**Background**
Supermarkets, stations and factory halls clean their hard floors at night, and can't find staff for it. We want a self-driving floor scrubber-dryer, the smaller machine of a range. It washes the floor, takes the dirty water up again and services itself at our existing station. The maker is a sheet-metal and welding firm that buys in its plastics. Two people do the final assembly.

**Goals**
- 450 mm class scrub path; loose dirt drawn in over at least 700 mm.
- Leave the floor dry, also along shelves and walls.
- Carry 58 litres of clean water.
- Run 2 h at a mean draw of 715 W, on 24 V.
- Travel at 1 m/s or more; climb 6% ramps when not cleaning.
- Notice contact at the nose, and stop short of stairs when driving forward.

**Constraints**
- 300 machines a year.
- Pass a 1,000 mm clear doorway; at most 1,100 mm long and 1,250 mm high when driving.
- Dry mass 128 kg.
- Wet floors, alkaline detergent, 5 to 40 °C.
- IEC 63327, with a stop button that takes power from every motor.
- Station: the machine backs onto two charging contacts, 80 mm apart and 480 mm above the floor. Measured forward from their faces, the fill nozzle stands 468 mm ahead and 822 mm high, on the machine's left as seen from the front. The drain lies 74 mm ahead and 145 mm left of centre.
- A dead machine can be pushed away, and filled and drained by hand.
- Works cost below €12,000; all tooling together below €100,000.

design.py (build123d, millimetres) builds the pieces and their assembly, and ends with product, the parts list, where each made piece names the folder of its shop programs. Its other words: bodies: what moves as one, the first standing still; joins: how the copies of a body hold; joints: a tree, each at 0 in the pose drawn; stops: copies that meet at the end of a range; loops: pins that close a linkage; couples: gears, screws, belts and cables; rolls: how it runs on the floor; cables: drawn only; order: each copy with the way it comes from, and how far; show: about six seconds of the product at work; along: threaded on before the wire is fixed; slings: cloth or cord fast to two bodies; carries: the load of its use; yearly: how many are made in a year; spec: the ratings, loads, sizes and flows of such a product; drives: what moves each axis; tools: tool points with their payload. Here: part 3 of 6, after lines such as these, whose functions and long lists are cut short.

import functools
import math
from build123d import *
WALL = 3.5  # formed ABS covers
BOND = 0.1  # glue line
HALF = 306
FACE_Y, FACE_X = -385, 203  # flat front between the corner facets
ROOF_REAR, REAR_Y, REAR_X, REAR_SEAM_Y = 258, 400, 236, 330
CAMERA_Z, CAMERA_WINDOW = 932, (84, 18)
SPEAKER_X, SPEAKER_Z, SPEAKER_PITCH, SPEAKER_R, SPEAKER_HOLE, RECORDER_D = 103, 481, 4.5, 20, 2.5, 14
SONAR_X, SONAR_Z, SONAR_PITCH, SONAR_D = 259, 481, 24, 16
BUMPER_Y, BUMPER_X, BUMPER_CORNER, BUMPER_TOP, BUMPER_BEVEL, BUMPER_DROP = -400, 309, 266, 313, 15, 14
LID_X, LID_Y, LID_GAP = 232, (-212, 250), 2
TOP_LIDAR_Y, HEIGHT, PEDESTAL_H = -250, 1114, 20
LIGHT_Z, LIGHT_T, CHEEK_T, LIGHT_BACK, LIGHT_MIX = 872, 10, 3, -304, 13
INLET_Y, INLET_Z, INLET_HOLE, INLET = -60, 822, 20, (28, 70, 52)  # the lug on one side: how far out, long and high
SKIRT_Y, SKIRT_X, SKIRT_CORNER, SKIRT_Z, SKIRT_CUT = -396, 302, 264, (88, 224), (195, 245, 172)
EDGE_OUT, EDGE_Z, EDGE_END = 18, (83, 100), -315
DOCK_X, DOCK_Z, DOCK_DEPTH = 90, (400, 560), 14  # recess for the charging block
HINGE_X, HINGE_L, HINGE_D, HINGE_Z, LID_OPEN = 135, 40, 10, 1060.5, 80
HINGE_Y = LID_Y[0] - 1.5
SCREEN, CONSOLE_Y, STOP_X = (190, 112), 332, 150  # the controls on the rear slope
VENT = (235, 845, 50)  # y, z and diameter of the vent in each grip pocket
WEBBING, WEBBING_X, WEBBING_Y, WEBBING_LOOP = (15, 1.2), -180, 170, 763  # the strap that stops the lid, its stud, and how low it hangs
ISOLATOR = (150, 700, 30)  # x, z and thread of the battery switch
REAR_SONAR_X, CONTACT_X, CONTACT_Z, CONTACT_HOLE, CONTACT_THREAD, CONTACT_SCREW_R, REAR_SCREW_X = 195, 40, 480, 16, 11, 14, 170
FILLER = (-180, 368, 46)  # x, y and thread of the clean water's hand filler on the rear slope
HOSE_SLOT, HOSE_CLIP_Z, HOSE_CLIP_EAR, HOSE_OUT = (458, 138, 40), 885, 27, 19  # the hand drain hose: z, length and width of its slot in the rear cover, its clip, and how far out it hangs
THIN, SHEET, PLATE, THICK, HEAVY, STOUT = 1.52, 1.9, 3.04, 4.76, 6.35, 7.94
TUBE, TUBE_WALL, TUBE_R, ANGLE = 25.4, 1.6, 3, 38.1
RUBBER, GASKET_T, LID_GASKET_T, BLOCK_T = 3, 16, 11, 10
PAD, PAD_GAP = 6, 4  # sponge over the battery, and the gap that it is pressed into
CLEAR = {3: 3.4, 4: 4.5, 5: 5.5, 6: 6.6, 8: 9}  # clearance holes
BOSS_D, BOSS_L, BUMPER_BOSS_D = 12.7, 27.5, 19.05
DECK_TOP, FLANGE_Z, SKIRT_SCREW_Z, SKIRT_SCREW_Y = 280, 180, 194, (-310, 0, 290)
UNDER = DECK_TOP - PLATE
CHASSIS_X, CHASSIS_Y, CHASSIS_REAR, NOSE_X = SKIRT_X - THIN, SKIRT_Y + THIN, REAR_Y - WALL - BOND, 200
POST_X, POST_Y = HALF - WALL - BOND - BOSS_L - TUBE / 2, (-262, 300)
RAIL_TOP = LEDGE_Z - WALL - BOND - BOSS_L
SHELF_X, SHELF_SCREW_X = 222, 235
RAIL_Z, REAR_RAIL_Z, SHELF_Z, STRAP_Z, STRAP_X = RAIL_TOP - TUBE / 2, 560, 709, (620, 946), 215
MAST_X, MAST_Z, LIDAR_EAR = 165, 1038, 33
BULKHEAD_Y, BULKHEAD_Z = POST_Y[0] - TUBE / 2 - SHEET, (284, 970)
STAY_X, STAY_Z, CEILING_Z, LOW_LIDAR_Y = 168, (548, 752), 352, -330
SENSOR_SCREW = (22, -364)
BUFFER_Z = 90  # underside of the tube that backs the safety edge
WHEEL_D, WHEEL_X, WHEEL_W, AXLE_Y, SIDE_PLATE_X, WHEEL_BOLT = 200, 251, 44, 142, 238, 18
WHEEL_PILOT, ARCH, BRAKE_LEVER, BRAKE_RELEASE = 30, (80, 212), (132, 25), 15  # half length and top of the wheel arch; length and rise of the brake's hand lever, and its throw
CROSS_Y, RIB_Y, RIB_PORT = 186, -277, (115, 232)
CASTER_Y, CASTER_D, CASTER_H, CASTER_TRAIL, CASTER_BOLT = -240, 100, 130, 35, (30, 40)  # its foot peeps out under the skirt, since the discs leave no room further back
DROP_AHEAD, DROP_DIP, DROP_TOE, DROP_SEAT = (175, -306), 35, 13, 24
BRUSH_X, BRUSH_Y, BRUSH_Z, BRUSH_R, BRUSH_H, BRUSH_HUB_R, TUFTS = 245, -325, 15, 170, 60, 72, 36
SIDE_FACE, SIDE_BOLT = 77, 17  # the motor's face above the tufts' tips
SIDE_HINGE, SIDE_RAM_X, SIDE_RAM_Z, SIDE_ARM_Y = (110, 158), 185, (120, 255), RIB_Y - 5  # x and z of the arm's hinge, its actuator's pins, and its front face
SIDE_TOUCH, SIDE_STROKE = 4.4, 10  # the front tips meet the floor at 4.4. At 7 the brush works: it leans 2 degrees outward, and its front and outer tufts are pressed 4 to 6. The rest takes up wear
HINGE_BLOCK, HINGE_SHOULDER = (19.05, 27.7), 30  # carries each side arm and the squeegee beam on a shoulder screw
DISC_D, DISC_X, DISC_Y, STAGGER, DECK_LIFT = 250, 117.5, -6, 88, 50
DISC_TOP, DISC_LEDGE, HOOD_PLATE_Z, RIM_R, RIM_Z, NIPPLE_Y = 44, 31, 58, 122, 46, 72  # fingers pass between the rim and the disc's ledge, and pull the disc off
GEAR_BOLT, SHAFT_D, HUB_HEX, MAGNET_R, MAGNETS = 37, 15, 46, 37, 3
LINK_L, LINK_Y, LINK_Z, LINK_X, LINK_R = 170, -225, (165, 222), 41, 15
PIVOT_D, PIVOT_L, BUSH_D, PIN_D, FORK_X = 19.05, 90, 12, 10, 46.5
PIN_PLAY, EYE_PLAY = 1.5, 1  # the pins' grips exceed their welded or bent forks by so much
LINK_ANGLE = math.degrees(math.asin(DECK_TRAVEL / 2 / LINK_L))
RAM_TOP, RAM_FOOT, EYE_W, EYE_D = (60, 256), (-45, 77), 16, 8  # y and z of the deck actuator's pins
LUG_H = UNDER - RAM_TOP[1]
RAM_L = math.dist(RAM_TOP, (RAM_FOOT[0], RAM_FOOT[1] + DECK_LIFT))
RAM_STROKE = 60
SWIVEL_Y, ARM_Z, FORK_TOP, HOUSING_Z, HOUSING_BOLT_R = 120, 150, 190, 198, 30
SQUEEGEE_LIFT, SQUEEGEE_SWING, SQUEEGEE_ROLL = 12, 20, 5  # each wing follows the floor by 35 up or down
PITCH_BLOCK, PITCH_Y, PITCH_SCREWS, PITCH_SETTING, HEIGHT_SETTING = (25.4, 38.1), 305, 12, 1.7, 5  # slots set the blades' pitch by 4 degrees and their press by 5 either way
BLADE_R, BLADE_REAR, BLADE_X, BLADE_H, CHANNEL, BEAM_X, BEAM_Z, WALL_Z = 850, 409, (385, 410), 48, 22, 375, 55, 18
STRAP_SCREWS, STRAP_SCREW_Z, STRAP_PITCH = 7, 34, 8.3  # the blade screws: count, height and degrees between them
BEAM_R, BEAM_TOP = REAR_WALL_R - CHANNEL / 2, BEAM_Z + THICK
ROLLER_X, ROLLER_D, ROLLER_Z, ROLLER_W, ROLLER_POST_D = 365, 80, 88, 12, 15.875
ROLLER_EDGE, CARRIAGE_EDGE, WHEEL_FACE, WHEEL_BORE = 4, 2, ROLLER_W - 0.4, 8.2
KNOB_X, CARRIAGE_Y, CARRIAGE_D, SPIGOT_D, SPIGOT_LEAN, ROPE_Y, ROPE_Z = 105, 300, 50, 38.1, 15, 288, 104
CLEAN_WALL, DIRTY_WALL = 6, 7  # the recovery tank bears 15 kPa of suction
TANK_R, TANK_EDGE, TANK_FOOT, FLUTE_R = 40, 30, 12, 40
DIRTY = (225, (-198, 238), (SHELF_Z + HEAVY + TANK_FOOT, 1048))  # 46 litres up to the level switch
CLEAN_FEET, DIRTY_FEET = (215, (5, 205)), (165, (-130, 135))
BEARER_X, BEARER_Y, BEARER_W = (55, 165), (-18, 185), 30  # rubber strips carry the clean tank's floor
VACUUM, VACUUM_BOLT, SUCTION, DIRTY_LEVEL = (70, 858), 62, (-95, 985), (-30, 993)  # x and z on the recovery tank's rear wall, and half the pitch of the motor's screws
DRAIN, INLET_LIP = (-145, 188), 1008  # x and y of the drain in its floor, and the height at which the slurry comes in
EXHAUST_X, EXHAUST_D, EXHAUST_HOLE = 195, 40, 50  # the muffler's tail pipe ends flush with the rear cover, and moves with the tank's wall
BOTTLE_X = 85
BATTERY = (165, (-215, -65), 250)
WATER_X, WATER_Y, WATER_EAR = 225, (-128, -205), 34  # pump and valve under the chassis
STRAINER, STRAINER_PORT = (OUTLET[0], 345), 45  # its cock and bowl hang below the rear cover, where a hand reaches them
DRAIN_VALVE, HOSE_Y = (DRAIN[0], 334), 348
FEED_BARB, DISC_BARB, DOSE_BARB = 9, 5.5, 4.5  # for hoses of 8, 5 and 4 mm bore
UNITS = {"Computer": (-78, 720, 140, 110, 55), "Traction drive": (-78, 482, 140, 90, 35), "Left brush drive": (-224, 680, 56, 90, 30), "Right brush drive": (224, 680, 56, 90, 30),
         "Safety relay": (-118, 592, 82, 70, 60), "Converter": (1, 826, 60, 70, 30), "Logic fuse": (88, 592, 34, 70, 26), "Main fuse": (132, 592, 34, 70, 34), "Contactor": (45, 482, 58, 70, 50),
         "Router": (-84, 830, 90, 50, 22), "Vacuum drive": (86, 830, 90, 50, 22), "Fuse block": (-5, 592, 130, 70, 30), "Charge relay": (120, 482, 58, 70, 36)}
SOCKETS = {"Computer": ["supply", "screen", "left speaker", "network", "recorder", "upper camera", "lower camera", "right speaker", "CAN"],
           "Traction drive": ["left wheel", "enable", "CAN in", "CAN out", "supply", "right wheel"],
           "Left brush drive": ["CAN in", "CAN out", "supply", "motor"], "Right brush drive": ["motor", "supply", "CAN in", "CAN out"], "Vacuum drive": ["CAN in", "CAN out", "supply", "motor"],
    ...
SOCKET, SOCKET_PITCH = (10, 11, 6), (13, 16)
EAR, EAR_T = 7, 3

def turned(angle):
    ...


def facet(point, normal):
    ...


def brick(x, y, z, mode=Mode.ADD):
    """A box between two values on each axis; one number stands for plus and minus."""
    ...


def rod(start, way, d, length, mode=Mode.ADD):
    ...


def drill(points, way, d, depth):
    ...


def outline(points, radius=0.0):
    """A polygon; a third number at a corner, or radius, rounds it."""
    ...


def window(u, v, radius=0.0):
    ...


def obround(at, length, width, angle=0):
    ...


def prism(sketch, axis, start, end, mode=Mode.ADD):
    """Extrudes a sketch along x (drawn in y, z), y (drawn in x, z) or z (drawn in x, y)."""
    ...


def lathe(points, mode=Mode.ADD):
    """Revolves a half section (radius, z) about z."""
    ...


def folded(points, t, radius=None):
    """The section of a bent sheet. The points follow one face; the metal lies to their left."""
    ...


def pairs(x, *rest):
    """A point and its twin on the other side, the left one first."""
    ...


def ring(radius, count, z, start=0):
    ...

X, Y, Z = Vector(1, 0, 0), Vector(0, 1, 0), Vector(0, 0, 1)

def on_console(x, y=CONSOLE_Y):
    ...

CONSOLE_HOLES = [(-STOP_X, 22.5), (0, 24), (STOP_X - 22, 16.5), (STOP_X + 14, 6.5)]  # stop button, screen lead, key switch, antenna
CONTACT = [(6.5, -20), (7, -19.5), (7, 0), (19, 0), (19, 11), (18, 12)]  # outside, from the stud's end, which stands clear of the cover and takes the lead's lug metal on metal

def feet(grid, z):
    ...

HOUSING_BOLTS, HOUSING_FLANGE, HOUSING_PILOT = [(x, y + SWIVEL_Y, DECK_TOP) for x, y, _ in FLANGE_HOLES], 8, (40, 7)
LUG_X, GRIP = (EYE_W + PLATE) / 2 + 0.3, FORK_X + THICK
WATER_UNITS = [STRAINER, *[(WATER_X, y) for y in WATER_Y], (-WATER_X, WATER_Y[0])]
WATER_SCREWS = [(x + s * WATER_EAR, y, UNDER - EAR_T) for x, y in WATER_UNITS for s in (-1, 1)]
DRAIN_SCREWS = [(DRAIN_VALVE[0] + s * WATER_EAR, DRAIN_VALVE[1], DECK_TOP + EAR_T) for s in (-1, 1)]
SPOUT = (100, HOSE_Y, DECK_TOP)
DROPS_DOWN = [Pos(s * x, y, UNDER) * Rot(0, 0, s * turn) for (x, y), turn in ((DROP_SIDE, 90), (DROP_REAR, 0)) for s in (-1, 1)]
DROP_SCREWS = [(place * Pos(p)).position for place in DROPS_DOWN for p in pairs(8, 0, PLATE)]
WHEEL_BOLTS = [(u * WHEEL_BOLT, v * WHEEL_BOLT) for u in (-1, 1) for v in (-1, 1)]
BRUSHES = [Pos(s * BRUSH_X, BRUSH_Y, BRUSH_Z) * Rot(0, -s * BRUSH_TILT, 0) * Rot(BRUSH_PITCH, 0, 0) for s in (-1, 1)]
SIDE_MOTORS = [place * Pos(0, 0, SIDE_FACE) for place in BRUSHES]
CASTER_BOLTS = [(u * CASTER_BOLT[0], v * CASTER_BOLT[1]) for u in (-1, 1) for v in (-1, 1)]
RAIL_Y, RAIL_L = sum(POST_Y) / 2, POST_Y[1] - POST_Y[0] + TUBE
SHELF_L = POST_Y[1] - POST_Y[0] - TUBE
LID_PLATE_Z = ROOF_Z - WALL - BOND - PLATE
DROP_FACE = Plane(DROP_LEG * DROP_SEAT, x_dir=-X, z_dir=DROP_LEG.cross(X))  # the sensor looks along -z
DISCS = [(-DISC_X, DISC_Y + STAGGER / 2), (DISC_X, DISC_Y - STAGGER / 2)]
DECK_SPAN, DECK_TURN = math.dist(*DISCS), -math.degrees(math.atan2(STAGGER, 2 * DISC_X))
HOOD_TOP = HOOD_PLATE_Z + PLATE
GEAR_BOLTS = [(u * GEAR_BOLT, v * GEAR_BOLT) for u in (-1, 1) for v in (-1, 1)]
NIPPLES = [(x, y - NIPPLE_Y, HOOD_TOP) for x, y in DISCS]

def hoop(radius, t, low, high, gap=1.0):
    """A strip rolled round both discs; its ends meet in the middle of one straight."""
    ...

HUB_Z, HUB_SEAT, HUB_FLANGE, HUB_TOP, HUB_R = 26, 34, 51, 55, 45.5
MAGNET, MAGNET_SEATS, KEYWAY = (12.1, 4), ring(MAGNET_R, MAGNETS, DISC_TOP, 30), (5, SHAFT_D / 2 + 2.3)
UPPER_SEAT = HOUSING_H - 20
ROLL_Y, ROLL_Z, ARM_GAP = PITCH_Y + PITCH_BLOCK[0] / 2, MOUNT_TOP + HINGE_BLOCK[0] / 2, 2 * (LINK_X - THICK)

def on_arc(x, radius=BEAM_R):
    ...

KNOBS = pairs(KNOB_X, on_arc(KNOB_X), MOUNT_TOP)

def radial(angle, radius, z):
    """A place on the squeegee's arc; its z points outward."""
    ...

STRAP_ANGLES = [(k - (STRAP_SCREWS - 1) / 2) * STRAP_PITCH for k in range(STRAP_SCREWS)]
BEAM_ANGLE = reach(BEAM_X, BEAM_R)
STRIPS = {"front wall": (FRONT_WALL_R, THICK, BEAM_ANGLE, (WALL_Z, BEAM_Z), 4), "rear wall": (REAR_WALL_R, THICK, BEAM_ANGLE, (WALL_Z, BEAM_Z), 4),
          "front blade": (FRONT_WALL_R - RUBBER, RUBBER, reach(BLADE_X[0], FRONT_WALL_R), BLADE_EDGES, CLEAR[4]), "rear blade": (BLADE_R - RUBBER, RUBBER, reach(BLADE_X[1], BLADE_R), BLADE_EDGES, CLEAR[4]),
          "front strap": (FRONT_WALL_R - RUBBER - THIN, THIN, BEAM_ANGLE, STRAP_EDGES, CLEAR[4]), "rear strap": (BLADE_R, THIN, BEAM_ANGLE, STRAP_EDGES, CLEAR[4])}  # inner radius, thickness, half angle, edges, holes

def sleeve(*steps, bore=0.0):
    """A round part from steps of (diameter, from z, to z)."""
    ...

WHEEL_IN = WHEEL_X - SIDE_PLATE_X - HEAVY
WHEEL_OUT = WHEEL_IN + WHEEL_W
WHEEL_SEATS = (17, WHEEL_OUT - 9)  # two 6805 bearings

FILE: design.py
def make_brake_lever():
    """The hub motor's hand release. It latches up, past centre, and holds the brake open without power; a switch in it bars driving."""
    with BuildPart() as part:
        rod((0, 0, 1.6), Z, 80, 3)
        prism(obround((BRAKE_LEVER[0] / 2, 0), BRAKE_LEVER[0] + 14, 14), "z", 1.6, 4.6)
        rod((BRAKE_LEVER[0], 0, 4.6), Z, 12, 32)
        drill([(0, 0, 0)], Z, 62.1, 5)
    return part.part


def make_wheel_rotor():
    with BuildPart() as part:
        lathe([(35, WHEEL_IN + 1), (84, WHEEL_IN + 1), (84, WHEEL_OUT), (0, WHEEL_OUT), (0, WHEEL_OUT - 2), (18.5, WHEEL_OUT - 2), (18.5, WHEEL_SEATS[1]), (24, WHEEL_SEATS[1]), (24, WHEEL_OUT - 4),
               (73, WHEEL_OUT - 4), (73, WHEEL_IN + 5), (41, WHEEL_IN + 5), (41, 24), (18.5, 24), (18.5, 17), (35, 17)])
        drill(ring(78, 8, WHEEL_OUT), -Z, 7, 2)
    return part.part


def make_tyre():
    with BuildPart() as part:
        lathe([(84, WHEEL_IN), (WHEEL_D / 2, WHEEL_IN, 6), (WHEEL_D / 2, WHEEL_OUT, 6), (84, WHEEL_OUT)])
    return part.part


def make_caster_plate():
    with BuildPart() as part:
        prism(window(CASTER_BOLT[0] + 11, CASTER_BOLT[1] + 11, 8), "z", -4, 0)
        lathe([(0, -4), (33, -4), (33, -11), (6, -11), (6, -19), (12, -19), (12, -22), (0, -22)])
        drill([(*p, 0) for p in CASTER_BOLTS], -Z, CLEAR[8], 4)
    return part.part


def make_caster_fork():
    axle = CASTER_D / 2 - CASTER_H
    with BuildPart() as part:
        rod((0, 0, -19), Z, 66, 8)
        drill([(0, 0, -19)], Z, 12.1, 8)
        for s in (-1, 1):
            prism(outline([(-24, -19), (24, -19), (CASTER_TRAIL + 16, axle - 10, 10), (CASTER_TRAIL - 12, axle - 10, 10)]), "x", s * 19 - 1.5, s * 19 + 1.5)
        rod((-24, CASTER_TRAIL, axle), X, 12, 48)
    return part.part


def make_caster_wheel():
    with BuildPart() as part:
        lathe([(6.05, -17.2), (13, -17.2), (16, -8), (36, -8), (38, -16), (CASTER_D / 2, -16, 7), (CASTER_D / 2, 16, 7), (38, 16), (36, 8), (16, 8), (13, 17.2), (6.05, 17.2)])
    return part.part


def make_side_motor():
    with BuildPart() as part:
        lathe([(8.05, -3), (11, -3), (11, 0), (30, 0), (30, 40), (26, 42), (26, 116), (22, 122), (0, 122), (0, 24), (10.05, 24), (10.05, 14), (8.05, 14)])
        rod((0, 0, 122), Z, 12, 8)
        drill([(u * SIDE_BOLT, v * SIDE_BOLT, 0) for u in (-1, 1) for v in (-1, 1)], Z, 5, 10)
    return part.part


BRUSH_FLOOR, BRUSH_FLAT = BRUSH_H - 20, 4.5


def make_side_shaft():
    top, end = BRUSH_H - SIDE_FACE, BRUSH_FLOOR + 0.5 - SIDE_FACE
    with BuildPart() as part:
        lathe([(0, 24), (10, 24), (10, 14), (8, 14), (8, top), (5.98, top), (5.98, end), (0, end)])
        brick((BRUSH_FLAT - 0.02, 7), 7, (end, top), Mode.SUBTRACT)
        drill([(0, 0, end)], Z, 5, 14)
    return part.part


def make_side_brush():
    """Two staggered rows of nylon tufts in a moulded hub."""
    with BuildPart() as part:
        lathe([(0, BRUSH_H), (BRUSH_HUB_R - 8, BRUSH_H), (BRUSH_HUB_R + 4, BRUSH_H - 7), (BRUSH_HUB_R - 6, BRUSH_FLOOR - 6), (40, BRUSH_FLOOR - 6), (34, BRUSH_FLOOR), (0, BRUSH_FLOOR)])
        for root, tip, start in (((BRUSH_HUB_R - 8, BRUSH_H - 10), (BRUSH_R - 3, 6.6), 0), ((BRUSH_HUB_R - 16, BRUSH_FLOOR + 1), (BRUSH_R - 12, 7.2), 180 / TUFTS)):
            ends = zip(ring(root[0], TUFTS, root[1], start), ring(tip[0], TUFTS, tip[1], start))
            with Locations([facet(a, Vector(b) - Vector(a)) for a, b in ends]):
                Cone(3.5, 7, math.dist(root, tip), align=(Align.CENTER, Align.CENTER, Align.MIN))
        with BuildSketch() as bore:
            Circle(6.05)
            split(bisect_by=Plane.YZ.offset(BRUSH_FLAT + 0.03), keep=Keep.BOTTOM)
        prism(bore.sketch, "z", BRUSH_FLOOR, BRUSH_H, Mode.SUBTRACT)
    return part.part


def make_disc_motor():
    """Gearbox, motor and end cap; z = 0 is the mounting face."""
    with BuildPart() as part:
        prism(window(45, 45, 8), "z", 0, 22)
        lathe([(0, -PLATE), (20, -PLATE), (20, 0), (40, 0), (40, 58), (43, 58), (43, 66), (39, 66), (39, 132), (41, 132), (41, 144), (36, 148), (0, 148)])
        lathe([(0, -PLATE), (10.05, -PLATE), (10.05, 20), (25.05, 20), (25.05, 36), (0, 36)], Mode.SUBTRACT)
        rod((0, -35, 120), -Y, 15, 13)
        drill([(*p, 0) for p in GEAR_BOLTS], Z, 6, 14)
    return part.part


def make_disc_shaft():
    """The planet carrier with its keyed output shaft."""
    with BuildPart() as part:
        lathe([(0, HOOD_TOP + 36), (25, HOOD_TOP + 36), (25, HOOD_TOP + 20), (10, HOOD_TOP + 20), (10, HUB_TOP), (SHAFT_D / 2 - 0.02, HUB_TOP), (SHAFT_D / 2 - 0.02, HUB_SEAT + 0.5), (0, HUB_SEAT + 0.5)])
        brick((SHAFT_D / 2 - 3, SHAFT_D), 2.5, (HUB_SEAT + 3, HUB_TOP - 2), Mode.SUBTRACT)
        drill([(0, 0, HUB_SEAT)], Z, 6, 18)
    return part.part


def make_disc_ring():
    """Moulded into the brush block, for the hub's magnets."""
    return sleeve((2 * HUB_R, DISC_TOP - 2, DISC_TOP), bore=2 * MAGNET_R - 12)


def make_disc_brush():
    """A block with a water gutter, a finger ledge and a skirt of bristles. The socket's mouth takes the hexagon at any angle, and it is too short to jam when the disc is pulled off by one side."""
    with BuildPart() as part:
        lathe([(0, DISC_TOP), (NIPPLE_Y - 12, DISC_TOP), (NIPPLE_Y - 8, DISC_TOP - 9), (NIPPLE_Y + 8, DISC_TOP - 9), (NIPPLE_Y + 12, DISC_TOP), (RIM_R - 27, DISC_TOP), (RIM_R - 25, DISC_LEDGE), (RIM_R - 5, DISC_LEDGE),
               (RIM_R - 5, 26), (RIM_R - 10, 26), (RIM_R - 3, 10), (DISC_D / 2, 0), (NIPPLE_Y + 6, 0), (NIPPLE_Y + 6, 26), (0, 26)])
        loft([Pos(0, 0, z) * outline([p[:2] for p in ring((HUB_HEX + play) / math.sqrt(3), 6, 0)]).face() for z, play in ((HUB_Z, 0.6), (DISC_TOP - 6, 1.4), (DISC_TOP, 7.4))], ruled=True, mode=Mode.SUBTRACT)
        add(make_disc_ring(), mode=Mode.SUBTRACT)
        drill(ring(NIPPLE_Y, 6, 20), Z, 8, 20)
    return part.part


RAM_BORE = 52


def make_actuator_case():
    """The origin is on the rear pin; the rod runs out along -z."""
    with BuildPart() as part:
        prism(outline([(-9, -18), (9, -18), (9, 9, 8), (-9, 9, 8)]), "x", -EYE_W / 2, EYE_W / 2)
        prism(obround((14, 0), 58, 28), "z", -44, -17)
        rod((0, 0, -44), -Z, 25, RAM_L - 44 - 24)
        rod((29, 0, -44), -Z, 27, 60)
        rod((40, 0, -30), X, 10, 9)
        drill([(0, 0, -RAM_BORE)], -Z, 18.1, 10 + RAM_STROKE)
        drill([(0, 0, -RAM_BORE)], -Z, 14.1, RAM_L)
        drill([(-EYE_W, 0, 0)], X, EYE_D + 0.1, 2 * EYE_W)
    return part.part


def make_actuator_rod():
    with BuildPart() as part:
        rod((0, 0, -RAM_BORE), -Z, 18, 10)
        rod((0, 0, -RAM_BORE), -Z, 14, RAM_L - RAM_BORE)
        rod((-EYE_W / 2, 0, -RAM_L), X, 18, EYE_W)
        drill([(-EYE_W, 0, -RAM_L)], X, EYE_D + 0.1, 2 * EYE_W)
    return part.part


SIDE_RAM_L = SIDE_RAM_Z[1] - SIDE_RAM_Z[0]


def make_side_actuator_case():
    """The origin is on the rear pin; the rod runs out along -z."""
    with BuildPart() as part:
        prism(outline([(-8, -12), (8, -12), (8, 8, 7), (-8, 8, 7)]), "x", -WHEEL_FACE / 2, WHEEL_FACE / 2)
        prism(window(9, (-9, 27), 4), "z", -70, -12)
        rod((0, 0, -70), -Z, 16, 16)
        drill([(0, 0, -30)], -Z, 13.1, 8 + SIDE_STROKE)
        drill([(0, 0, -30)], -Z, 10.1, SIDE_RAM_L)
        drill([(-EYE_W, 0, 0)], X, EYE_D + 0.1, 2 * EYE_W)
    return part.part


def make_side_actuator_rod():
    with BuildPart() as part:
        rod((0, 0, -30), -Z, 13, 8)
        rod((0, 0, -30), -Z, 10, SIDE_RAM_L - 30)
        rod((-WHEEL_FACE / 2, 0, -SIDE_RAM_L), X, 16, WHEEL_FACE)
        drill([(-EYE_W, 0, -SIDE_RAM_L)], X, EYE_D + 0.1, 2 * EYE_W)
    return part.part


def make_vacuum_motor():
    """z points away from the tank, the outlet along x."""
    with BuildPart() as part:
        lathe([(20, 0), (72, 0), (72, 56), (46, 64), (46, 124), (38, 134), (0, 134), (0, 14), (20, 14)])
        for turn in (45, -45):
            prism(obround((0, 0), 2 * math.sqrt(2) * VACUUM_BOLT + 18, 18, turn), "z", 0, 4)
        drill([(0, 0, 0)], Z, 40, 14)
        drill([(0, 0, 12)], Z, 134, 36)
        rod((60, 0, 30), X, 40, 36)
        rod((0, 42, 100), Y, 15, 12)
        drill([(96, 0, 30)], -X, 34, 36)
        drill([(u * VACUUM_BOLT, v * VACUUM_BOLT, 0) for u in (-1, 1) for v in (-1, 1)], Z, CLEAR[6], 4)
        drill([(x, y, 134) for x, y, _ in ring(24, 8, 0)], -Z, 10, 6)
    return part.part


MUFFLER_AT = (80, 0, 30)  # on the vacuum motor's outlet
MUFFLER_BEND, MUFFLER_TAIL = EXHAUST_X - VACUUM[0] - MUFFLER_AT[0], REAR_Y - DIRTY[1][1] - TANK_FOOT - MUFFLER_AT[2]


def make_muffler():
    """A socket with a band clamp along z, an elbow, and a lined can along x."""
    bend = (0, 0, MUFFLER_BEND)
    with BuildPart() as part:
        rod((0, 0, 0), Z, 46, MUFFLER_BEND)
        rod((0, 0, 3), Z, 48, 9)
        brick(9, (22, 32), (3, 12))
        with Locations(bend):
            Sphere(24)
        rod(bend, X, EXHAUST_D, MUFFLER_TAIL)
        rod((26, 0, MUFFLER_BEND), X, 54, MUFFLER_TAIL - 38)
        drill([(0, 0, 0)], Z, 39.92, 17)
        drill([(0, 0, 0)], Z, 34, MUFFLER_BEND + 12)
        drill([bend], X, 33, MUFFLER_TAIL)
    return part.part


def make_lid_hinge_base():
    """The fixed half of a torque hinge; the origin is on its axis, x along it."""
    floor = MAST_Z - HINGE_Z
    with BuildPart() as part:
        brick(HINGE_L / 2, (-30, -2), (floor, floor + EAR_T))
        for s in (-1, 1):
            brick((s * 7, s * HINGE_L / 2), (-6, -2), (floor, 0))
            rod((s * 7, 0, 0), s * X, HINGE_D, HINGE_L / 2 - 7)
        rod((-8, 0, 0), X, 6, 16)
        drill(pairs(12, -22, floor), Z, CLEAR[4], EAR_T)
    return part.part


def make_lid_hinge_leaf():
    top = LID_PLATE_Z - HINGE_Z
    with BuildPart() as part:
        rod((-6.9, 0, 0), X, HINGE_D, 13.8)
        brick(6.9, (1, 5), (top - EAR_T, 0))
        brick(6.9, (1, 10), (top - EAR_T, top))
        brick(HINGE_L / 2, (8, 32), (top - EAR_T, top))
        drill([(-8, 0, 0)], X, 6.04, 16)
        drill(pairs(12, LID_Y[0] + 22 - HINGE_Y, top), -Z, CLEAR[4], EAR_T)
    return part.part


WEBBING_ENDS = [(WEBBING_X, WEBBING_Y, LID_PLATE_Z), (WEBBING_X, POST_Y[1], RAIL_TOP + BOSS_L)]


def make_lid_strap():
    """Taut when the lid is open; with the lid shut it hangs in a loop behind the recovery tank."""
    (width, t), (_, front, high), (_, rear, low) = WEBBING, *WEBBING_ENDS
    behind = DIRTY[1][1] + 8
    path = [(front - 10, high - t), (behind - 31, high - t), (behind, high - 32), (behind, WEBBING_LOOP), (behind + 24, WEBBING_LOOP), (behind + 24, low), (rear + 10, low)]
    with BuildPart() as part:
        prism(folded(path, t, 9), "x", WEBBING_X - width / 2, WEBBING_X + width / 2)
        drill([(x, y, z - 2) for x, y, z in WEBBING_ENDS], Z, CLEAR[4], 4)
    return part.part


def make_battery_pad():
    with BuildPart() as part:
        brick(BATTERY[0] - 15, 20, (-PAD, 0))
    return part.part


# ---- Bought sensors, electrics and plumbing
def make_top_lidar():
    high = HEIGHT - MAST_Z
    with BuildPart() as part:
        prism(window(25, 25, 4), "z", 0, 29)
        prism(obround((0, 0), 2 * LIDAR_EAR + 12, 14), "z", 0, EAR_T)
        lathe([(0, 29), (23, 29), (23, high - 18), (20.5, high - 4), (19, high), (0, high)])
        drill(pairs(LIDAR_EAR, 0, 0), Z, CLEAR[4], EAR_T)
    return part.part


def make_low_lidar():
    """Hangs head down through the slot's ceiling."""
    drop = CEILING_Z + SHEET - BUMPER_TOP - 1.5
    with BuildPart() as part:
        prism(window(30, 30, 4), "z", 0, 40)
        prism(obround((0, 0), 2 * LIDAR_EAR + 22, 14), "z", 0, EAR_T)
        lathe([(0, 0), (29, 0), (29, -14), (27, -drop + 3), (25, -drop), (0, -drop)])
        drill(pairs(LIDAR_EAR + 5, 0, 0), Z, CLEAR[4], EAR_T)
    return part.part


def make_depth_camera():
    """z looks out; the lenses lie in a window that stands 3 proud of the case."""
    with BuildPart() as part:
        prism(window(45, 12.5, 3), "z", -25, 0)
        prism(obround((0, 0), CAMERA_WINDOW[0] - 3, CAMERA_WINDOW[1] - 3), "z", 0, 3)
        drill([(x, 0, 3) for x in (-24, 24)], -Z, 9, 0.8)
        drill([(x, 0, 3) for x in (-9, 5)], -Z, 6, 0.8)
        drill(pairs(SENSOR_SCREW[0], 12.5, FACE_Y + WALL + BOND - SENSOR_SCREW[1]), -Y, 4, 9)
    return part.part


def make_sonar():
    with BuildPart() as part:
        prism(obround((0, 0), 51, 26), "z", BOND, 2.5)
        for x, y in pairs(SONAR_PITCH / 2, 0):
            rod((x, y, 2.5), -Z, SONAR_D, 20)
            rod((x, y, 2.5), Z, 19, 1)
            drill([(x, y, 3.5)], -Z, 13, 1.6)
    return part.part


def make_speaker():
    with BuildPart() as part:
        lathe([(21.5, 0), (28, 0), (28, 3), (16, 14), (16, 24), (0, 24), (0, 7), (8, 8)])
    return part.part


def make_recorder():
    with BuildPart() as part:
        prism(window(14, 14, 3), "z", 0, 20)
        rod((0, 0, 0), -Z, RECORDER_D, WALL + 2 * BOND + SHEET)
        drill([(0, 0, -WALL - 2 * BOND - SHEET)], Z, 8, 1)
    return part.part


def make_drop_sensor():
    with BuildPart() as part:
        prism(window(14, 8, 2), "z", -20, 0)
        drill(pairs(8, 0, 0), -Z, 3, 10)
        drill(pairs(5, 0, -20), Z, 6, 1)
    return part.part


def make_safety_edge():
    """A rubber switching strip round the right half of the nose; turned over, it serves the left."""
    def path(out):
        grow = out * turned(22.5)
        return [(1.5, SKIRT_Y - out), (SKIRT_CORNER + grow, SKIRT_Y - out, 3.5 + out), (SKIRT_X + out, SKIRT_Y + SKIRT_X - SKIRT_CORNER - grow, 3.5 + out), (SKIRT_X + out, EDGE_END)]
    face = Wire.make_polygon([p[:2] for p in path(EDGE_OUT)], close=False)
    with BuildPart() as part:
        prism(outline([*path(EDGE_OUT), *path(BOND)[::-1]]), "z", *EDGE_Z)
        fillet([e for e in part.edges().filter_by(Plane.XY) if face.distance_to(tuple(e.position_at(0.5))[:2]) < 3], 6)
    return part.part


def socket_at(name, lead):
    """Sockets stand in rows from the lower edge of a unit's face."""
    (_, _, width, high, _), leads = UNITS[name], SOCKETS[name]
    across = min((width - 4) // SOCKET_PITCH[0], len(leads))
    row, column = divmod(leads.index(lead), across)
    return (column - (across - 1) / 2) * SOCKET_PITCH[0], 10 - high / 2 + row * SOCKET_PITCH[1]


def bulkhead_unit(name):
    """A cased unit with two ears, cooling ribs or fuse caps, and a keyed socket for each lead."""
    (_, _, width, high, deep), (wide, tall, sunk) = UNITS[name], SOCKET
    with BuildPart() as part:
        prism(window(width / 2, high / 2, 3), "z", 0, deep)
        prism(window(8, high / 2 + 2 * EAR, 3), "z", 0, EAR_T)
        drill([(0, s * (high / 2 + EAR), 0) for s in (-1, 1)], Z, CLEAR[4], EAR_T)
        if "drive" in name or name == "Computer":
            with Locations((0, 12, deep)), GridLocations(8, 1, int(width / 8) - 1, 1):
                Box(4, high - 30, 10, mode=Mode.SUBTRACT)
        if "fuse" in name.lower():
            with Locations((0, high / 4, deep)), GridLocations(18, 1, 6 if name == "Fuse block" else 1, 1):
                Box(12, 24, 10)
        keyed = outline([(-wide / 2, -tall / 2), (wide / 2, -tall / 2), (wide / 2, tall / 2 - 2), (wide / 2 - 2, tall / 2), (-wide / 2, tall / 2)])
        for lead in SOCKETS[name]:
            prism(Pos(socket_at(name, lead)) * keyed, "z", deep - sunk, deep, Mode.SUBTRACT)
    return part.part


def make_battery():
    half, (front, rear), high = BATTERY
    with BuildPart() as part:
        prism(window(half, (rear - front) / 2, 6), "z", 0, high)
        for x, d in ((120, 20), (70, 20), (-100, 16)):
            rod((x, -35, high), Z, d, 14)
    return part.part

def water_unit(name):
    """Hangs from z = 0 by two ears; water passes along y. The pump has a branch for the detergent, the valve one for the second disc."""
    d, length, *barbs = {"pump": (42, 62, FEED_BARB, FEED_BARB, DOSE_BARB), "valve": (30, 34, DISC_BARB, FEED_BARB, DISC_BARB), "doser": (38, 40, DOSE_BARB, DOSE_BARB)}[name]
    with BuildPart() as part:
        prism(obround((0, 0), 2 * WATER_EAR + 16, 18), "z", -EAR_T, 0)
        prism(window(22, 22, 5), "z", -38, 0)
        rod((0, 0, -38), -Z, d, length)
        for start, way, barb in zip(((0, 0, -22), (0, 0, -22), (0, 12, -22)), (-Y, Y, -X), barbs):
            rod(start, way, barb, 32)
            drill([start], way, 0.7 * barb, 32)
        drill(pairs(WATER_EAR, 0, 0), -Z, CLEAR[5], EAR_T)
    return part.part


def make_water_filter():
    """Hangs from z = 0 by two ears. Water comes in along y through the cock, and leaves along x. With the bowl off, the open cock drains the clean tank."""
    with BuildPart() as part:
        prism(obround((0, 0), 2 * WATER_EAR + 16, 18), "z", -EAR_T, 0)
        prism(window(14, 14, 4), "z", 12 - STRAINER_PORT, 0)
        prism(window(22, 22, 5), "z", -12 - STRAINER_PORT, 12 - STRAINER_PORT)
        rod((0, 0, -12 - STRAINER_PORT), -Z, 48, 46)
        rod((0, 0, -STRAINER_PORT), -Y, 22, 54)
        rod((0, -42, -STRAINER_PORT), -Z, 9, 30)
        prism(obround((0, -42), 30, 7, 90), "z", -42 - STRAINER_PORT, -28 - STRAINER_PORT)
        for way, length in ((-Y, 82), (X, 38)):
            rod((0, 12, -STRAINER_PORT), way, FEED_BARB, length)
            drill([(0, 12, -STRAINER_PORT)], way, 0.7 * FEED_BARB, length)
        drill(pairs(WATER_EAR, 0, 0), -Z, CLEAR[5], EAR_T)
    return part.part


DRAIN_BRANCH = Plane((0, 0, 78), x_dir=X, z_dir=(0, turned(35), 1))


def make_drain_valve():
    """The branch above the ball takes the hand drain hose."""
    with BuildPart() as part:
        prism(obround((0, 0), 2 * WATER_EAR + 16, 44), "z", 0, EAR_T)
        rod((0, 0, -70), Z, 26, 225)
        rod((0, 0, 0), Z, 46, 66)
        brick(20, (20, 56), (14, 62))
        rod(DRAIN_BRANCH.origin, DRAIN_BRANCH.z_dir, 25, 70)
        drill([(0, 0, -70)], Z, 21, 225)
        drill([DRAIN_BRANCH.origin], DRAIN_BRANCH.z_dir, 20, 70)
        drill(pairs(WATER_EAR, 0, 0), Z, CLEAR[5], EAR_T)
    return part.part


def make_drain_cuff():
    """Ends the hand drain hose, and is shut by its screw cap; z = 0 is the cap's underside, which rests on the clip."""
    with BuildPart() as part:
        lathe([(10.5, -62), (12.5, -62), (12.5, -40), (16, -38), (16, 0), (18, 0), (18, 14, 3), (0, 14), (0, 10), (10.5, 10)])
        drill(ring(19.5, 10, 2), Z, 5, 12)
    return part.part


def make_hose_clip():
    """The origin is on the hose's axis, at the clip's upper face."""
    with BuildPart() as part:
        rod((0, 0, 0), -Z, 37, 16)
        brick(HOSE_CLIP_EAR + 7, (-HOSE_OUT, EAR_T - HOSE_OUT), (-16, 0))
        drill([(0, 0, 0)], -Z, 31.94, 16)
        brick(13, (0, HOSE_OUT), (-16, 0), Mode.SUBTRACT)
        drill(pairs(HOSE_CLIP_EAR, -HOSE_OUT, -8), Y, CLEAR[4], EAR_T)
    return part.part


def make_filler_neck():
    """A deck filler for a 32 mm hose."""
    radius = FILLER[2] / 2
    with BuildPart() as part:
        lathe([(14, -40), (16, -40), (16, -22), (radius, -14), (radius, 0), (30, 0), (30, 3), (radius, 3), (radius, 13), (radius - 3, 13), (radius - 3, -12), (14, -20)])
    return part.part


def make_filler_cap():
    with BuildPart() as part:
        lathe([(FILLER[2] / 2, 0), (27, 0), (27, 13, 3), (0, 13), (0, 9), (FILLER[2] / 2, 9)])
        drill(ring(28.5, 12, 0), Z, 6, 13)
    return part.part


def make_filler_elbow():
    """z points out of the clean tank; the hose comes down along y."""
    bend = (0, 0, 25)
    with BuildPart() as part:
        rod((0, 0, -CLEAN_WALL), Z, 34, CLEAN_WALL + 25)
        rod((0, 0, 0), Z, 48, 3)
        with Locations(bend):
            Sphere(18)
        rod(bend, Y, 32, 45)
        drill([(0, 0, -CLEAN_WALL)], Z, 29, CLEAN_WALL + 25)
        drill([(0, -10, 25)], Y, 28, 55)
    return part.part


def make_contact_lug():
    """DIN 46235, for 16 mm2 and M6; the lead leaves along x."""
    with BuildPart() as part:
        prism(obround((4, 0), 21, 13), "z", 0, 2)
        rod((11, 0, 4), X, 8.5, 22)
        drill([(0, 0, 0)], Z, 6.4, 2)
    return part.part


def make_fill_valve():
    """An elbow valve; its tapered socket, along -z, takes the inlet's stub."""
    with BuildPart() as part:
        rod((0, 0, -8), Z, 26, 38)
        rod((0, 0, 12), -Y, FEED_BARB, 36)
        rod((0, 0, 12), Y, 24, 40)
        lathe([(0, -8), (8, -8), (7.85, 7.5), (7.85, 8), (0, 8)], Mode.SUBTRACT)
        drill([(0, 0, -8)], Z, 10, 25)
        drill([(0, 0, 12)], -Y, 7, 36)
    return part.part


def make_tank_boss():
    with BuildPart() as part:
        lathe([(0, 0), (15, 0), (15, 2), (10, 4), (10, TANK_FOOT), (3, TANK_FOOT), (3, 1.5), (0, 1.5)])
    return part.part


def make_overflow_elbow():
    """Vents the clean tank, and leads an overfill away to the floor."""
    with BuildPart() as part:
        rod((0, 0, -CLEAN_WALL), Z, 14, CLEAN_WALL + 15)
        rod((0, 0, 0), Z, 28, 2.5)
        rod((0, 0, 9.5), Y, FEED_BARB, 26)
        drill([(0, 0, -CLEAN_WALL)], Z, 8, CLEAN_WALL + 13.5)
        drill([(0, 0, 9.5)], Y, 7, 26)
    return part.part


def make_drain_pickup():
    """An elbow flush with the recovery tank's floor; z points down, and the hose leaves along y."""
    bend = (0, 0, 21)
    with BuildPart() as part:
        rod((0, 0, -DIRTY_WALL), Z, 25, DIRTY_WALL + 21)
        rod((0, 0, 0), Z, 38, 3)
        with Locations(bend):
            Sphere(14)
        rod(bend, Y, 24.5, 40)
        drill([(0, 0, -DIRTY_WALL)], Z, 21, DIRTY_WALL + 21)
        drill([(0, -8, 21)], Y, 20, 48)
    return part.part


def make_suction_elbow():
    """z points out of the tank; the hose leaves along -y."""
    with BuildPart() as part:
        rod((0, 0, -75), Z, 40, 75)
        rod((0, 0, 0), Z, 56, 3)
        with Locations((0, 0, 25)):
            Sphere(21)
        rod((0, 0, 0), Z, 38, 25)
        rod((0, 0, 25), -Y, 38, 45)
        drill([(0, 0, -75)], Z, 34, 100)
        drill([(0, 17, 25)], -Y, 33, 62)
    return part.part


def make_basket():
    """A slotted box, pushed on the end of the suction pipe; z points out of the tank, y up. Its riser ends above the full level, so that nothing runs back."""
    lip, well = INLET_LIP - SUCTION[1], (0, 0, -44)
    with BuildPart() as part:
        prism(window(43, (-125, -16), 8), "y", -28, lip + 8)
        prism(window(41, (-123, -18), 6), "y", -26, lip + 8, Mode.SUBTRACT)
        with Locations((0, -10, -95)), GridLocations(8, 1, 9, 1):
            Box(3, 50, 70, mode=Mode.SUBTRACT)
        rod((0, 0, 0), -Z, 45, 44)
        rod((0, -27, well[2]), Y, 46, lip + 27)
        drill([(0, 0, 0)], -Z, 39.94, 15)
        drill([(0, 0, 0)], -Z, 34, 44)
        drill([(0, -18, well[2])], Y, 41, lip + 18)
    return part.part


def make_float_pipe():
    """The vacuum motor's standpipe with its float cage; z points into the tank, y up. The ball seats just above the level switch."""
    top = DIRTY[2][1] - DIRTY_WALL - 25 - VACUUM[1]
    with BuildPart() as part:
        rod((0, 0, -DIRTY_WALL), Z, 40, 12)
        rod((0, 0, 0), Z, 54, 3)
        brick(22, (-22, top + 18), (3 + 22, 47 + 22))
        rod((0, 0, 0), Z, 40, 26)
        brick(22, (top - 12, top + 18), (60, 130))
        rod((0, top - 12, 106), -Y, 64, 90)
        brick(19, (-19, top + 16), (28, 66), Mode.SUBTRACT)
        brick(19, (top - 10, top + 16), (60, 127), Mode.SUBTRACT)
        drill([(0, 0, -DIRTY_WALL)], Z, 35, 42)
        drill([(0, top - 8, 106)], -Y, 32, 8)
        drill([(0, top - 13, 106)], -Y, 60, 86)
        for turn in (0, 60, 120):
            with Locations(Location((0, top - 56, 106), (0, turn, 0))):
                Box(70, 70, 12, mode=Mode.SUBTRACT)
        with Locations((0, top - 80.5, 106)):
            Sphere(19)
    return part.part


def make_detergent_bottle():
    """Hangs by two ears behind the front cross rail; z points toward the recovery tank, y up. Its neck rises to a cap under the lid."""
    root, knee = Vector(0, -34, -3), Vector(0, 26, 38)
    with BuildPart() as part:
        prism(window(BOTTLE_X + 13, (-225, -20), 14), "z", -24, 18)
        for s in (-1, 1):
            prism(obround((s * BOTTLE_X, -11), 42, 20, 90), "z", 0, EAR_T)
        rod(root, knee - root, 28, (knee - root).length)
        with Locations(knee):
            Sphere(15)
        rod(knee, Y, 28, 36)
        rod(knee + Y * 36, Y, 36, 16)
        rod((0, -225, -3), -Y, DOSE_BARB, 12)
        prism(window(BOTTLE_X + 11, (-223, -22), 12), "z", -22, 16, Mode.SUBTRACT)
        drill([root], knee - root, 24, (knee - root).length)
        drill([knee - Y * 4], Y, 23, 50)
        drill([(0, -237, -3)], Y, 3, 20)
        drill(pairs(BOTTLE_X, 0, 0), Z, CLEAR[4], EAR_T)
    return part.part


def make_vent():
    with BuildPart() as part:
        lathe([(0, 2), (VENT[2] / 2 + 3, 2), (VENT[2] / 2 + 4, BOND), (VENT[2] / 2, BOND), (VENT[2] / 2, -6), (VENT[2] / 2 - 2, -6), (VENT[2] / 2 - 2, 0), (0, 0)])
        for y, length in ((-14, 26), (-7, 38), (0, 40), (7, 38), (14, 26)):
            prism(obround((0, y), length, 4), "z", 0, 2, Mode.SUBTRACT)
    return part.part


def make_touch_screen():
    with BuildPart() as part:
        prism(window(SCREEN[0] / 2, SCREEN[1] / 2, 6), "z", BOND, 7)
        prism(window(SCREEN[0] / 2 - 14, SCREEN[1] / 2 - 10), "z", 6.5, 7, Mode.SUBTRACT)
        rod((0, 0, 1), -Z, 22, 14)
    return part.part


def make_stop_button():
    """For a 22 mm panel hole, IEC 60947-5-1."""
    with BuildPart() as part:
        lathe([(0, -24), (11, -24), (11, 0), (15, 0), (15, 8), (10, 9), (10, 14), (20, 16), (20, 24, 4), (0, 27)])
    return part.part


def make_key_switch():
    with BuildPart() as part:
        lathe([(0, -22), (8, -22), (8, 0), (10, 0), (10, 3), (8, 5), (0, 5)])
        brick(0.8, 4, (1, 5), Mode.SUBTRACT)
    return part.part


def make_isolator():
    with BuildPart() as part:
        lathe([(0, -34), (ISOLATOR[2] / 2, -34), (ISOLATOR[2] / 2, 0), (26, 0), (26, 2), (22, 4), (0, 4)])
        prism(obround((0, 0), 40, 10, 90), "z", 4, 14)
        for x, y in pairs(8, 0):
            rod((x, y, -34), -Z, 8, 10)
    return part.part


def edge_guard(length, width, t):
    """Lines a cable hole in a sheet of thickness t; its flange lies on z = 0."""
    with BuildPart() as part:
        for grow, low, high, mode in ((6, 0, 1.5, Mode.ADD), (-0.2, -t, 0, Mode.ADD), (-3, -t, 1.5, Mode.SUBTRACT)):
            prism(obround((0, 0), length + grow, width + grow), "z", low, high, mode)
    return part.part


def make_antenna():
    with BuildPart() as part:
        lathe([(0, -14), (3, -14), (3, 0), (6, 0), (6, 8), (4.5, 12), (4, 38, 3), (0, 39)])
    return part.part


def make_clamp_band():
    radius = RIM_R + THIN + RUBBER
    with BuildPart() as part:
        hoop(radius - 0.75, 0.8, RIM_Z + 1, RIM_Z + 10, 0)
        brick((-114, -86), (-radius - 9, -radius), (RIM_Z + 1, RIM_Z + 10))
    return part.part


# ---- Where every copy stands
def at(point, way=Z, across=None):
    """A place whose z points along way; for a screw, out of the work."""
    return Plane(origin=point, z_dir=way, x_dir=across).location


def all_at(points, way=Z, base=Location()):
    return [base * at(point, way) for point in points]


def sides(x, y, z, out=1, base=Location()):
    """Two places, left and right, that point outward, or inward."""
    return [base * at((s * x, y, z), s * out * X, Y) for s in (-1, 1)]


def on_tank(x, z, out=0):
    """A place on the recovery tank's rear wall."""
    return at((x, DIRTY[1][1] + out, z), Y, -X)


HOME = [Location()]
DECK = Pos(0, 0, DECK_LIFT)
HOOP = DECK * Pos(0, DISC_Y) * Rot(0, 0, DECK_TURN)
RAISED = Pos(0, SWIVEL_Y, ARM_Z) * Rot(SQUEEGEE_LIFT, 0, 0) * Pos(0, -SWIVEL_Y, -ARM_Z)
WHEELS = sides(SIDE_PLATE_X + HEAVY, AXLE_Y, WHEEL_D / 2)
CASTER = Pos(0, CASTER_Y, CASTER_H)
CASTER_AXLE = (0, CASTER_Y + CASTER_TRAIL, CASTER_D / 2)
SPINDLES = [DECK * Pos(x, y) for x, y in DISCS]
LINKS = [Pos(0, LINK_Y, z) * Rot(LINK_ANGLE, 0, 0) for z in LINK_Z]
PIVOTS = [link * Pos(0, y) for link in LINKS for y in (0, LINK_L)] + [Pos(0, SWIVEL_Y, ARM_Z)]
RAM_EYE = (0, RAM_FOOT[0], RAM_FOOT[1] + DECK_LIFT)
LIFT_PIN = (0, POST_Y[1], REAR_RAIL_Z - TUBE / 2 - LUG_H)
SIDE_PINS = [[at(p, -Y) for p in pairs(SIDE_RAM_X, SIDE_ARM_Y, z)] for z in SIDE_RAM_Z]
SIDE_RAMS = [at((s * SIDE_RAM_X, SIDE_ARM_Y - ROLLER_W / 2, SIDE_RAM_Z[1]), Z, -s * Y) for s in (-1, 1)]
SIDE_HINGES = [at((s * SIDE_HINGE[0], RIB_Y, SIDE_HINGE[1]), -Y, X) for s in (-1, 1)]
ROLL_HINGE = RAISED * at((0, ROLL_Y, ROLL_Z), Y, X)
HINGE_BLOCKS = [place * Pos(0, 0, HINGE_SHOULDER / 2) for place in (*SIDE_HINGES, ROLL_HINGE)]
DROP_BRACKETS = [Pos(s * DROP_AHEAD[0], DROP_AHEAD[1], CEILING_Z + SHEET) * Rot(0, 0, s * DROP_TOE) for s in (-1, 1)]
DROPS_AHEAD = [place * DROP_FACE.location for place in DROP_BRACKETS]
RAMS = [at((0, *RAM_TOP), Vector(0, *RAM_TOP) - Vector(RAM_EYE), X), Pos(LIFT_PIN)]
EYE_GRIP = LUG_X + PLATE / 2
PINS = [Pos(place.position) * at((-GRIP, 0, 0), -X, Z) for place in PIVOTS]
EYE_PINS = [at((-EYE_GRIP - EYE_PLAY / 2, y, z), -X, Z) for y, z in (RAM_TOP, RAM_EYE[1:], LIFT_PIN[1:])]
SWIVEL_SEATS = [Pos(0, SWIVEL_Y, HOUSING_Z + z) for z in (0, UPPER_SEAT)]
ROLLERS = [RAISED * Pos(x, on_arc(x), ROLLER_Z) for x in (-ROLLER_X, ROLLER_X)]
CARRIAGE = sides(LINK_X + 1.6, CARRIAGE_Y, CARRIAGE_D / 2, base=RAISED)
SPIGOT = RAISED * Pos(0, on_arc(0), BEAM_TOP) * Rot(SPIGOT_LEAN, 0, 0)
BOSS_X = POST_X + TUBE / 2
VACUUM_AT = at((VACUUM[0], DIRTY[1][1] + TANK_FOOT, VACUUM[1]), Y, X)
VACUUM_BOLTS = [(VACUUM[0] + u * VACUUM_BOLT, VACUUM[1] + v * VACUUM_BOLT) for u in (-1, 1) for v in (-1, 1)]
SHELVES = (LIGHT_Z + LIGHT_T + CHEEK_T, CAMERA_Z + 12.5)
INLET_AT = at((-HALF - BOND, INLET_Y, INLET_Z), -X, -Y)
DOCK_Y = REAR_Y - DOCK_DEPTH
HINGES = [Pos(p) for p in pairs(HINGE_X, HINGE_Y, HINGE_Z)]
MOUNTS = {name: at((x, BULKHEAD_Y, z), -Y, X) for name, (x, z, *_) in UNITS.items()}
STUD_ENDS = [at(p, -Y, Z) for p in pairs(CONTACT_X, DOCK_Y + BLOCK_T + CONTACT[0][1], CONTACT_Z)]
BOTTLE_Y = POST_Y[0] + TUBE / 2 + BOSS_L
FILLER_AT = on_console(*FILLER[:2]).location
HOSE_END = Pos(DRAIN[0], REAR_Y + HOSE_OUT, HOSE_CLIP_Z + 8)
TANK_SEATS = all_at(feet(CLEAN_FEET, UNDER) + feet(DIRTY_FEET, SHELF_Z), -Z)
CONTROLS = [on_console(x).location for x, _ in CONSOLE_HOLES]

PLACES = {
    "Chassis plate": HOME,
    "Side plate": [Pos(x, AXLE_Y, WHEEL_D / 2) for x in (-SIDE_PLATE_X - HEAVY, SIDE_PLATE_X)],
    "Cross member": [Pos(0, CROSS_Y)],
    "Caster cheek": [Pos(x, 0) for x in (-GRIP, FORK_X)],
    "Caster mount": [CASTER], "Caster rib": [Pos(0, RIB_Y + PLATE / 2) * Rot(0, 0, turn) for turn in (180, 0)],
    "Chassis lug": [Pos(p) * Rot(180, 0, 0) for p in pairs(LUG_X, *RAM_TOP)], "Lift lug": [Pos(p) * Rot(180, 0, 0) for p in pairs(LUG_X, *LIFT_PIN[1:])],
    "Front post": [Pos(p) for p in pairs(POST_X, POST_Y[0], DECK_TOP)],
    "Rear post": [Pos(p) for p in pairs(POST_X, POST_Y[1], DECK_TOP)],
    "Top rail": [at(p, Y, X) for p in pairs(POST_X, RAIL_Y - RAIL_L / 2, RAIL_Z)],
    "Cross rail": [at((TUBE / 2 - POST_X, y, z), X, Y) for y, z in ((POST_Y[0], RAIL_Z), (POST_Y[1], RAIL_Z), (POST_Y[1], REAR_RAIL_Z), (CHASSIS_Y + TUBE / 2, BUFFER_Z + TUBE / 2))],
    "Shelf angle": [at((s * (SHELF_X + ANGLE), RAIL_Y - s * SHELF_L / 2, SHELF_Z - THICK), s * Y, -s * X) for s in (-1, 1)],
    "Drip tray": [Pos(0, 0, SHELF_Z - THICK)], "Tank bearer": [Pos(p) for x in BEARER_X for p in pairs(x, 0, DECK_TOP)],
    "Rear strap": [Pos(0, 0, z) for z in STRAP_Z],
    "Mast": HOME,
    "Battery tray": [Pos(0, 0, DECK_TOP)],
    "Wheel stator": WHEELS, "Wheel rotor": WHEELS, "Tyre": WHEELS, "Brake lever": [place * Rot(0, 0, s * BRAKE_LEVER[1]) for s, place in zip((-1, 1), WHEELS)],
    "Wheel bearing": [place * Pos(0, 0, z) for place in WHEELS for z in WHEEL_SEATS],
    "Wheel screw": [place * at((*p, -HEAVY), -Z) for place in WHEELS for p in WHEEL_BOLTS],
    "Caster plate": [CASTER], "Caster fork": [CASTER], "Caster wheel": [at(CASTER_AXLE, X)],
    "Caster screw": all_at([(*p, -4) for p in CASTER_BOLTS], -Z, CASTER),
    "Drop sensor": DROPS_DOWN + DROPS_AHEAD, "Drop bracket": DROP_BRACKETS,
    "Drop sensor screw": all_at(DROP_SCREWS) + [place * Pos(p) for place in DROPS_AHEAD for p in pairs(8, 0, SHEET)],
    **{name: [Pos(*place, UNDER)] for name, place in zip(("Water filter", "Water pump", "Water valve", "Dosing pump"), WATER_UNITS)},
    "Water screw": all_at(WATER_SCREWS, -Z) + all_at(DRAIN_SCREWS),
    "Drain valve": [Pos(*DRAIN_VALVE, DECK_TOP)], "Overflow spout": [Pos(SPOUT)],
    "Side bracket": SIDE_MOTORS, "Side motor": SIDE_MOTORS, "Side shaft": SIDE_MOTORS, "Side brush": BRUSHES,
    "Side arm": [Pos(0, SIDE_ARM_Y + PLATE / 2) * Rot(0, 0, turn) for turn in (180, 0)], "Side actuator case": SIDE_RAMS, "Side actuator rod": SIDE_RAMS,
    "Side pin": [place * Pos(0, 0, ROLLER_W) for level in SIDE_PINS for place in level], "Side pin nut": [place * at((0, 0, -PLATE), -Z) for place in SIDE_PINS[0]],
    "Hinge block": HINGE_BLOCKS, "Hinge bush": [place * at((0, 0, s * HINGE_BLOCK[1] / 2), s * Z) for place in HINGE_BLOCKS for s in (-1, 1)],
    "Hinge screw": [place * Pos(0, 0, HINGE_SHOULDER / 2) for place in HINGE_BLOCKS], "Hinge nut": [place * at((0, 0, -PLATE), -Z) for place in SIDE_HINGES],
    "Side motor screw": [place * at((u * SIDE_BOLT, v * SIDE_BOLT, -THICK), -Z) for place in SIDE_MOTORS for u in (-1, 1) for v in (-1, 1)],
    "Brush washer": [place * at((0, 0, BRUSH_FLOOR), -Z) for place in BRUSHES],
    "Brush screw": [place * at((0, 0, BRUSH_FLOOR - 1.2), -Z) for place in BRUSHES],
    "Deck plate": [DECK], "Deck rim": [HOOP], "Splash skirt": [HOOP], "Clamp band": [HOOP],
    "Deck cheek": [DECK * Pos(x, 0) for x in (-GRIP, FORK_X)],
    "Deck lug": [Pos(p) for p in pairs(LUG_X, *RAM_EYE[1:])],
    "Disc motor": [place * Pos(0, 0, HOOD_TOP) for place in SPINDLES], "Disc shaft": SPINDLES, "Key": SPINDLES, "Brush hub": SPINDLES, "Disc brush": SPINDLES, "Disc ring": SPINDLES,
    "Disc motor screw": [place * at((*p, HOOD_PLATE_Z), -Z) for place in SPINDLES for p in GEAR_BOLTS],
    "Magnet": [place * Pos(p) for place in SPINDLES for p in MAGNET_SEATS],
    "End washer": [place * at((0, 0, HUB_SEAT), -Z) for place in SPINDLES] + [SWIVEL_SEATS[1] * Pos(0, 0, 9)],
    "End screw": [place * at((0, 0, HUB_SEAT - 1.6), -Z) for place in SPINDLES] + [SWIVEL_SEATS[1] * Pos(0, 0, 10.6)],
    "Water nipple": all_at(NIPPLES, Z, DECK),
    "Link plate": [link * Pos(p) for link in LINKS for p in pairs(LINK_X - PLATE / 2, 0)],
    "Pivot tube": [place * at((0, 0, 0), X) for place in PIVOTS],
    "Pivot bush": [bush for place in PIVOTS for bush in sides(PIVOT_L / 2, 0, 0, base=place)],
    "Pivot pin": PINS, "Pivot clip": [place * Pos(0, 0, -2 * GRIP - PIN_PLAY - 1) for place in PINS],
    "Actuator case": RAMS, "Actuator rod": RAMS,
    "Eye pin": EYE_PINS, "Eye clip": [place * Pos(0, 0, -2 * EYE_GRIP - EYE_PLAY - 0.7) for place in EYE_PINS],
    "Swivel housing": [Pos(0, SWIVEL_Y, HOUSING_Z)], "Swivel outer ring": SWIVEL_SEATS, "Swivel inner ring": SWIVEL_SEATS,
    "Housing screw": all_at([(x, y, UNDER - HOUSING_FLANGE) for x, y, _ in HOUSING_BOLTS], -Z), "Bearing spacer": [SWIVEL_SEATS[0] * Pos(0, 0, 9)],
    "Swivel spindle": [Pos(0, SWIVEL_Y, FORK_TOP)], "Swivel fork": [PIVOTS[-1]],
    "Arm plate": [RAISED * Pos(p) for p in pairs(LINK_X - THICK / 2, 0)],
    "Rope bar": [RAISED * at((0, ROPE_Y, ROPE_Z), X)],
    "Pitch block": [RAISED * at((0, PITCH_Y, ROLL_Z), X, Y)], "Pitch screw": [place for s in (-1, 1) for place in sides(LINK_X, PITCH_Y, ROLL_Z + s * PITCH_SCREWS, base=RAISED)],
    "Carriage washer": [place * Pos(0, 0, -1.6) for place in CARRIAGE],
    **{name: [RAISED] for name in ("Mount plate", "Beam plate", "Front wall", "Rear wall", "Front blade", "Rear blade", "Front strap", "Rear blade strap")},
    "Blade screw": [RAISED * place.location for a in STRAP_ANGLES for place in (radial(a, BLADE_R + THIN, STRAP_SCREW_Z), radial(a, STRIPS["front strap"][0], STRAP_SCREW_Z).reverse())],
    "Channel end": [RAISED * radial(s * (BEAM_ANGLE - 0.3), BEAM_R, 0).location for s in (-1, 1)],
    "Spigot": [SPIGOT], "Star knob": all_at(KNOBS, Z, RAISED),
    "Roller post": [place * Pos(0, 0, BEAM_TOP - ROLLER_Z) for place in ROLLERS],
    "Bumper roller": [place * Pos(0, 0, 0.2) for place in ROLLERS], "Carriage wheel": [place * Pos(0, 0, 0.2) for place in CARRIAGE],
    "Shoulder screw": [place * Pos(0, 0, ROLLER_W) for place in ROLLERS + CARRIAGE],
    "Left skirt": HOME, "Right skirt": HOME, "Safety edge": [Pos(0, 0, sum(EDGE_Z)) * Rot(0, 180, 0), *HOME],
    "Skirt screw": [place for y in SKIRT_SCREW_Y for place in sides(SKIRT_X, y, SKIRT_SCREW_Z)] + [at((0, SKIRT_Y, SKIRT_SCREW_Z), -Y)],
    "Bulkhead": HOME, "Slot ceiling": HOME,
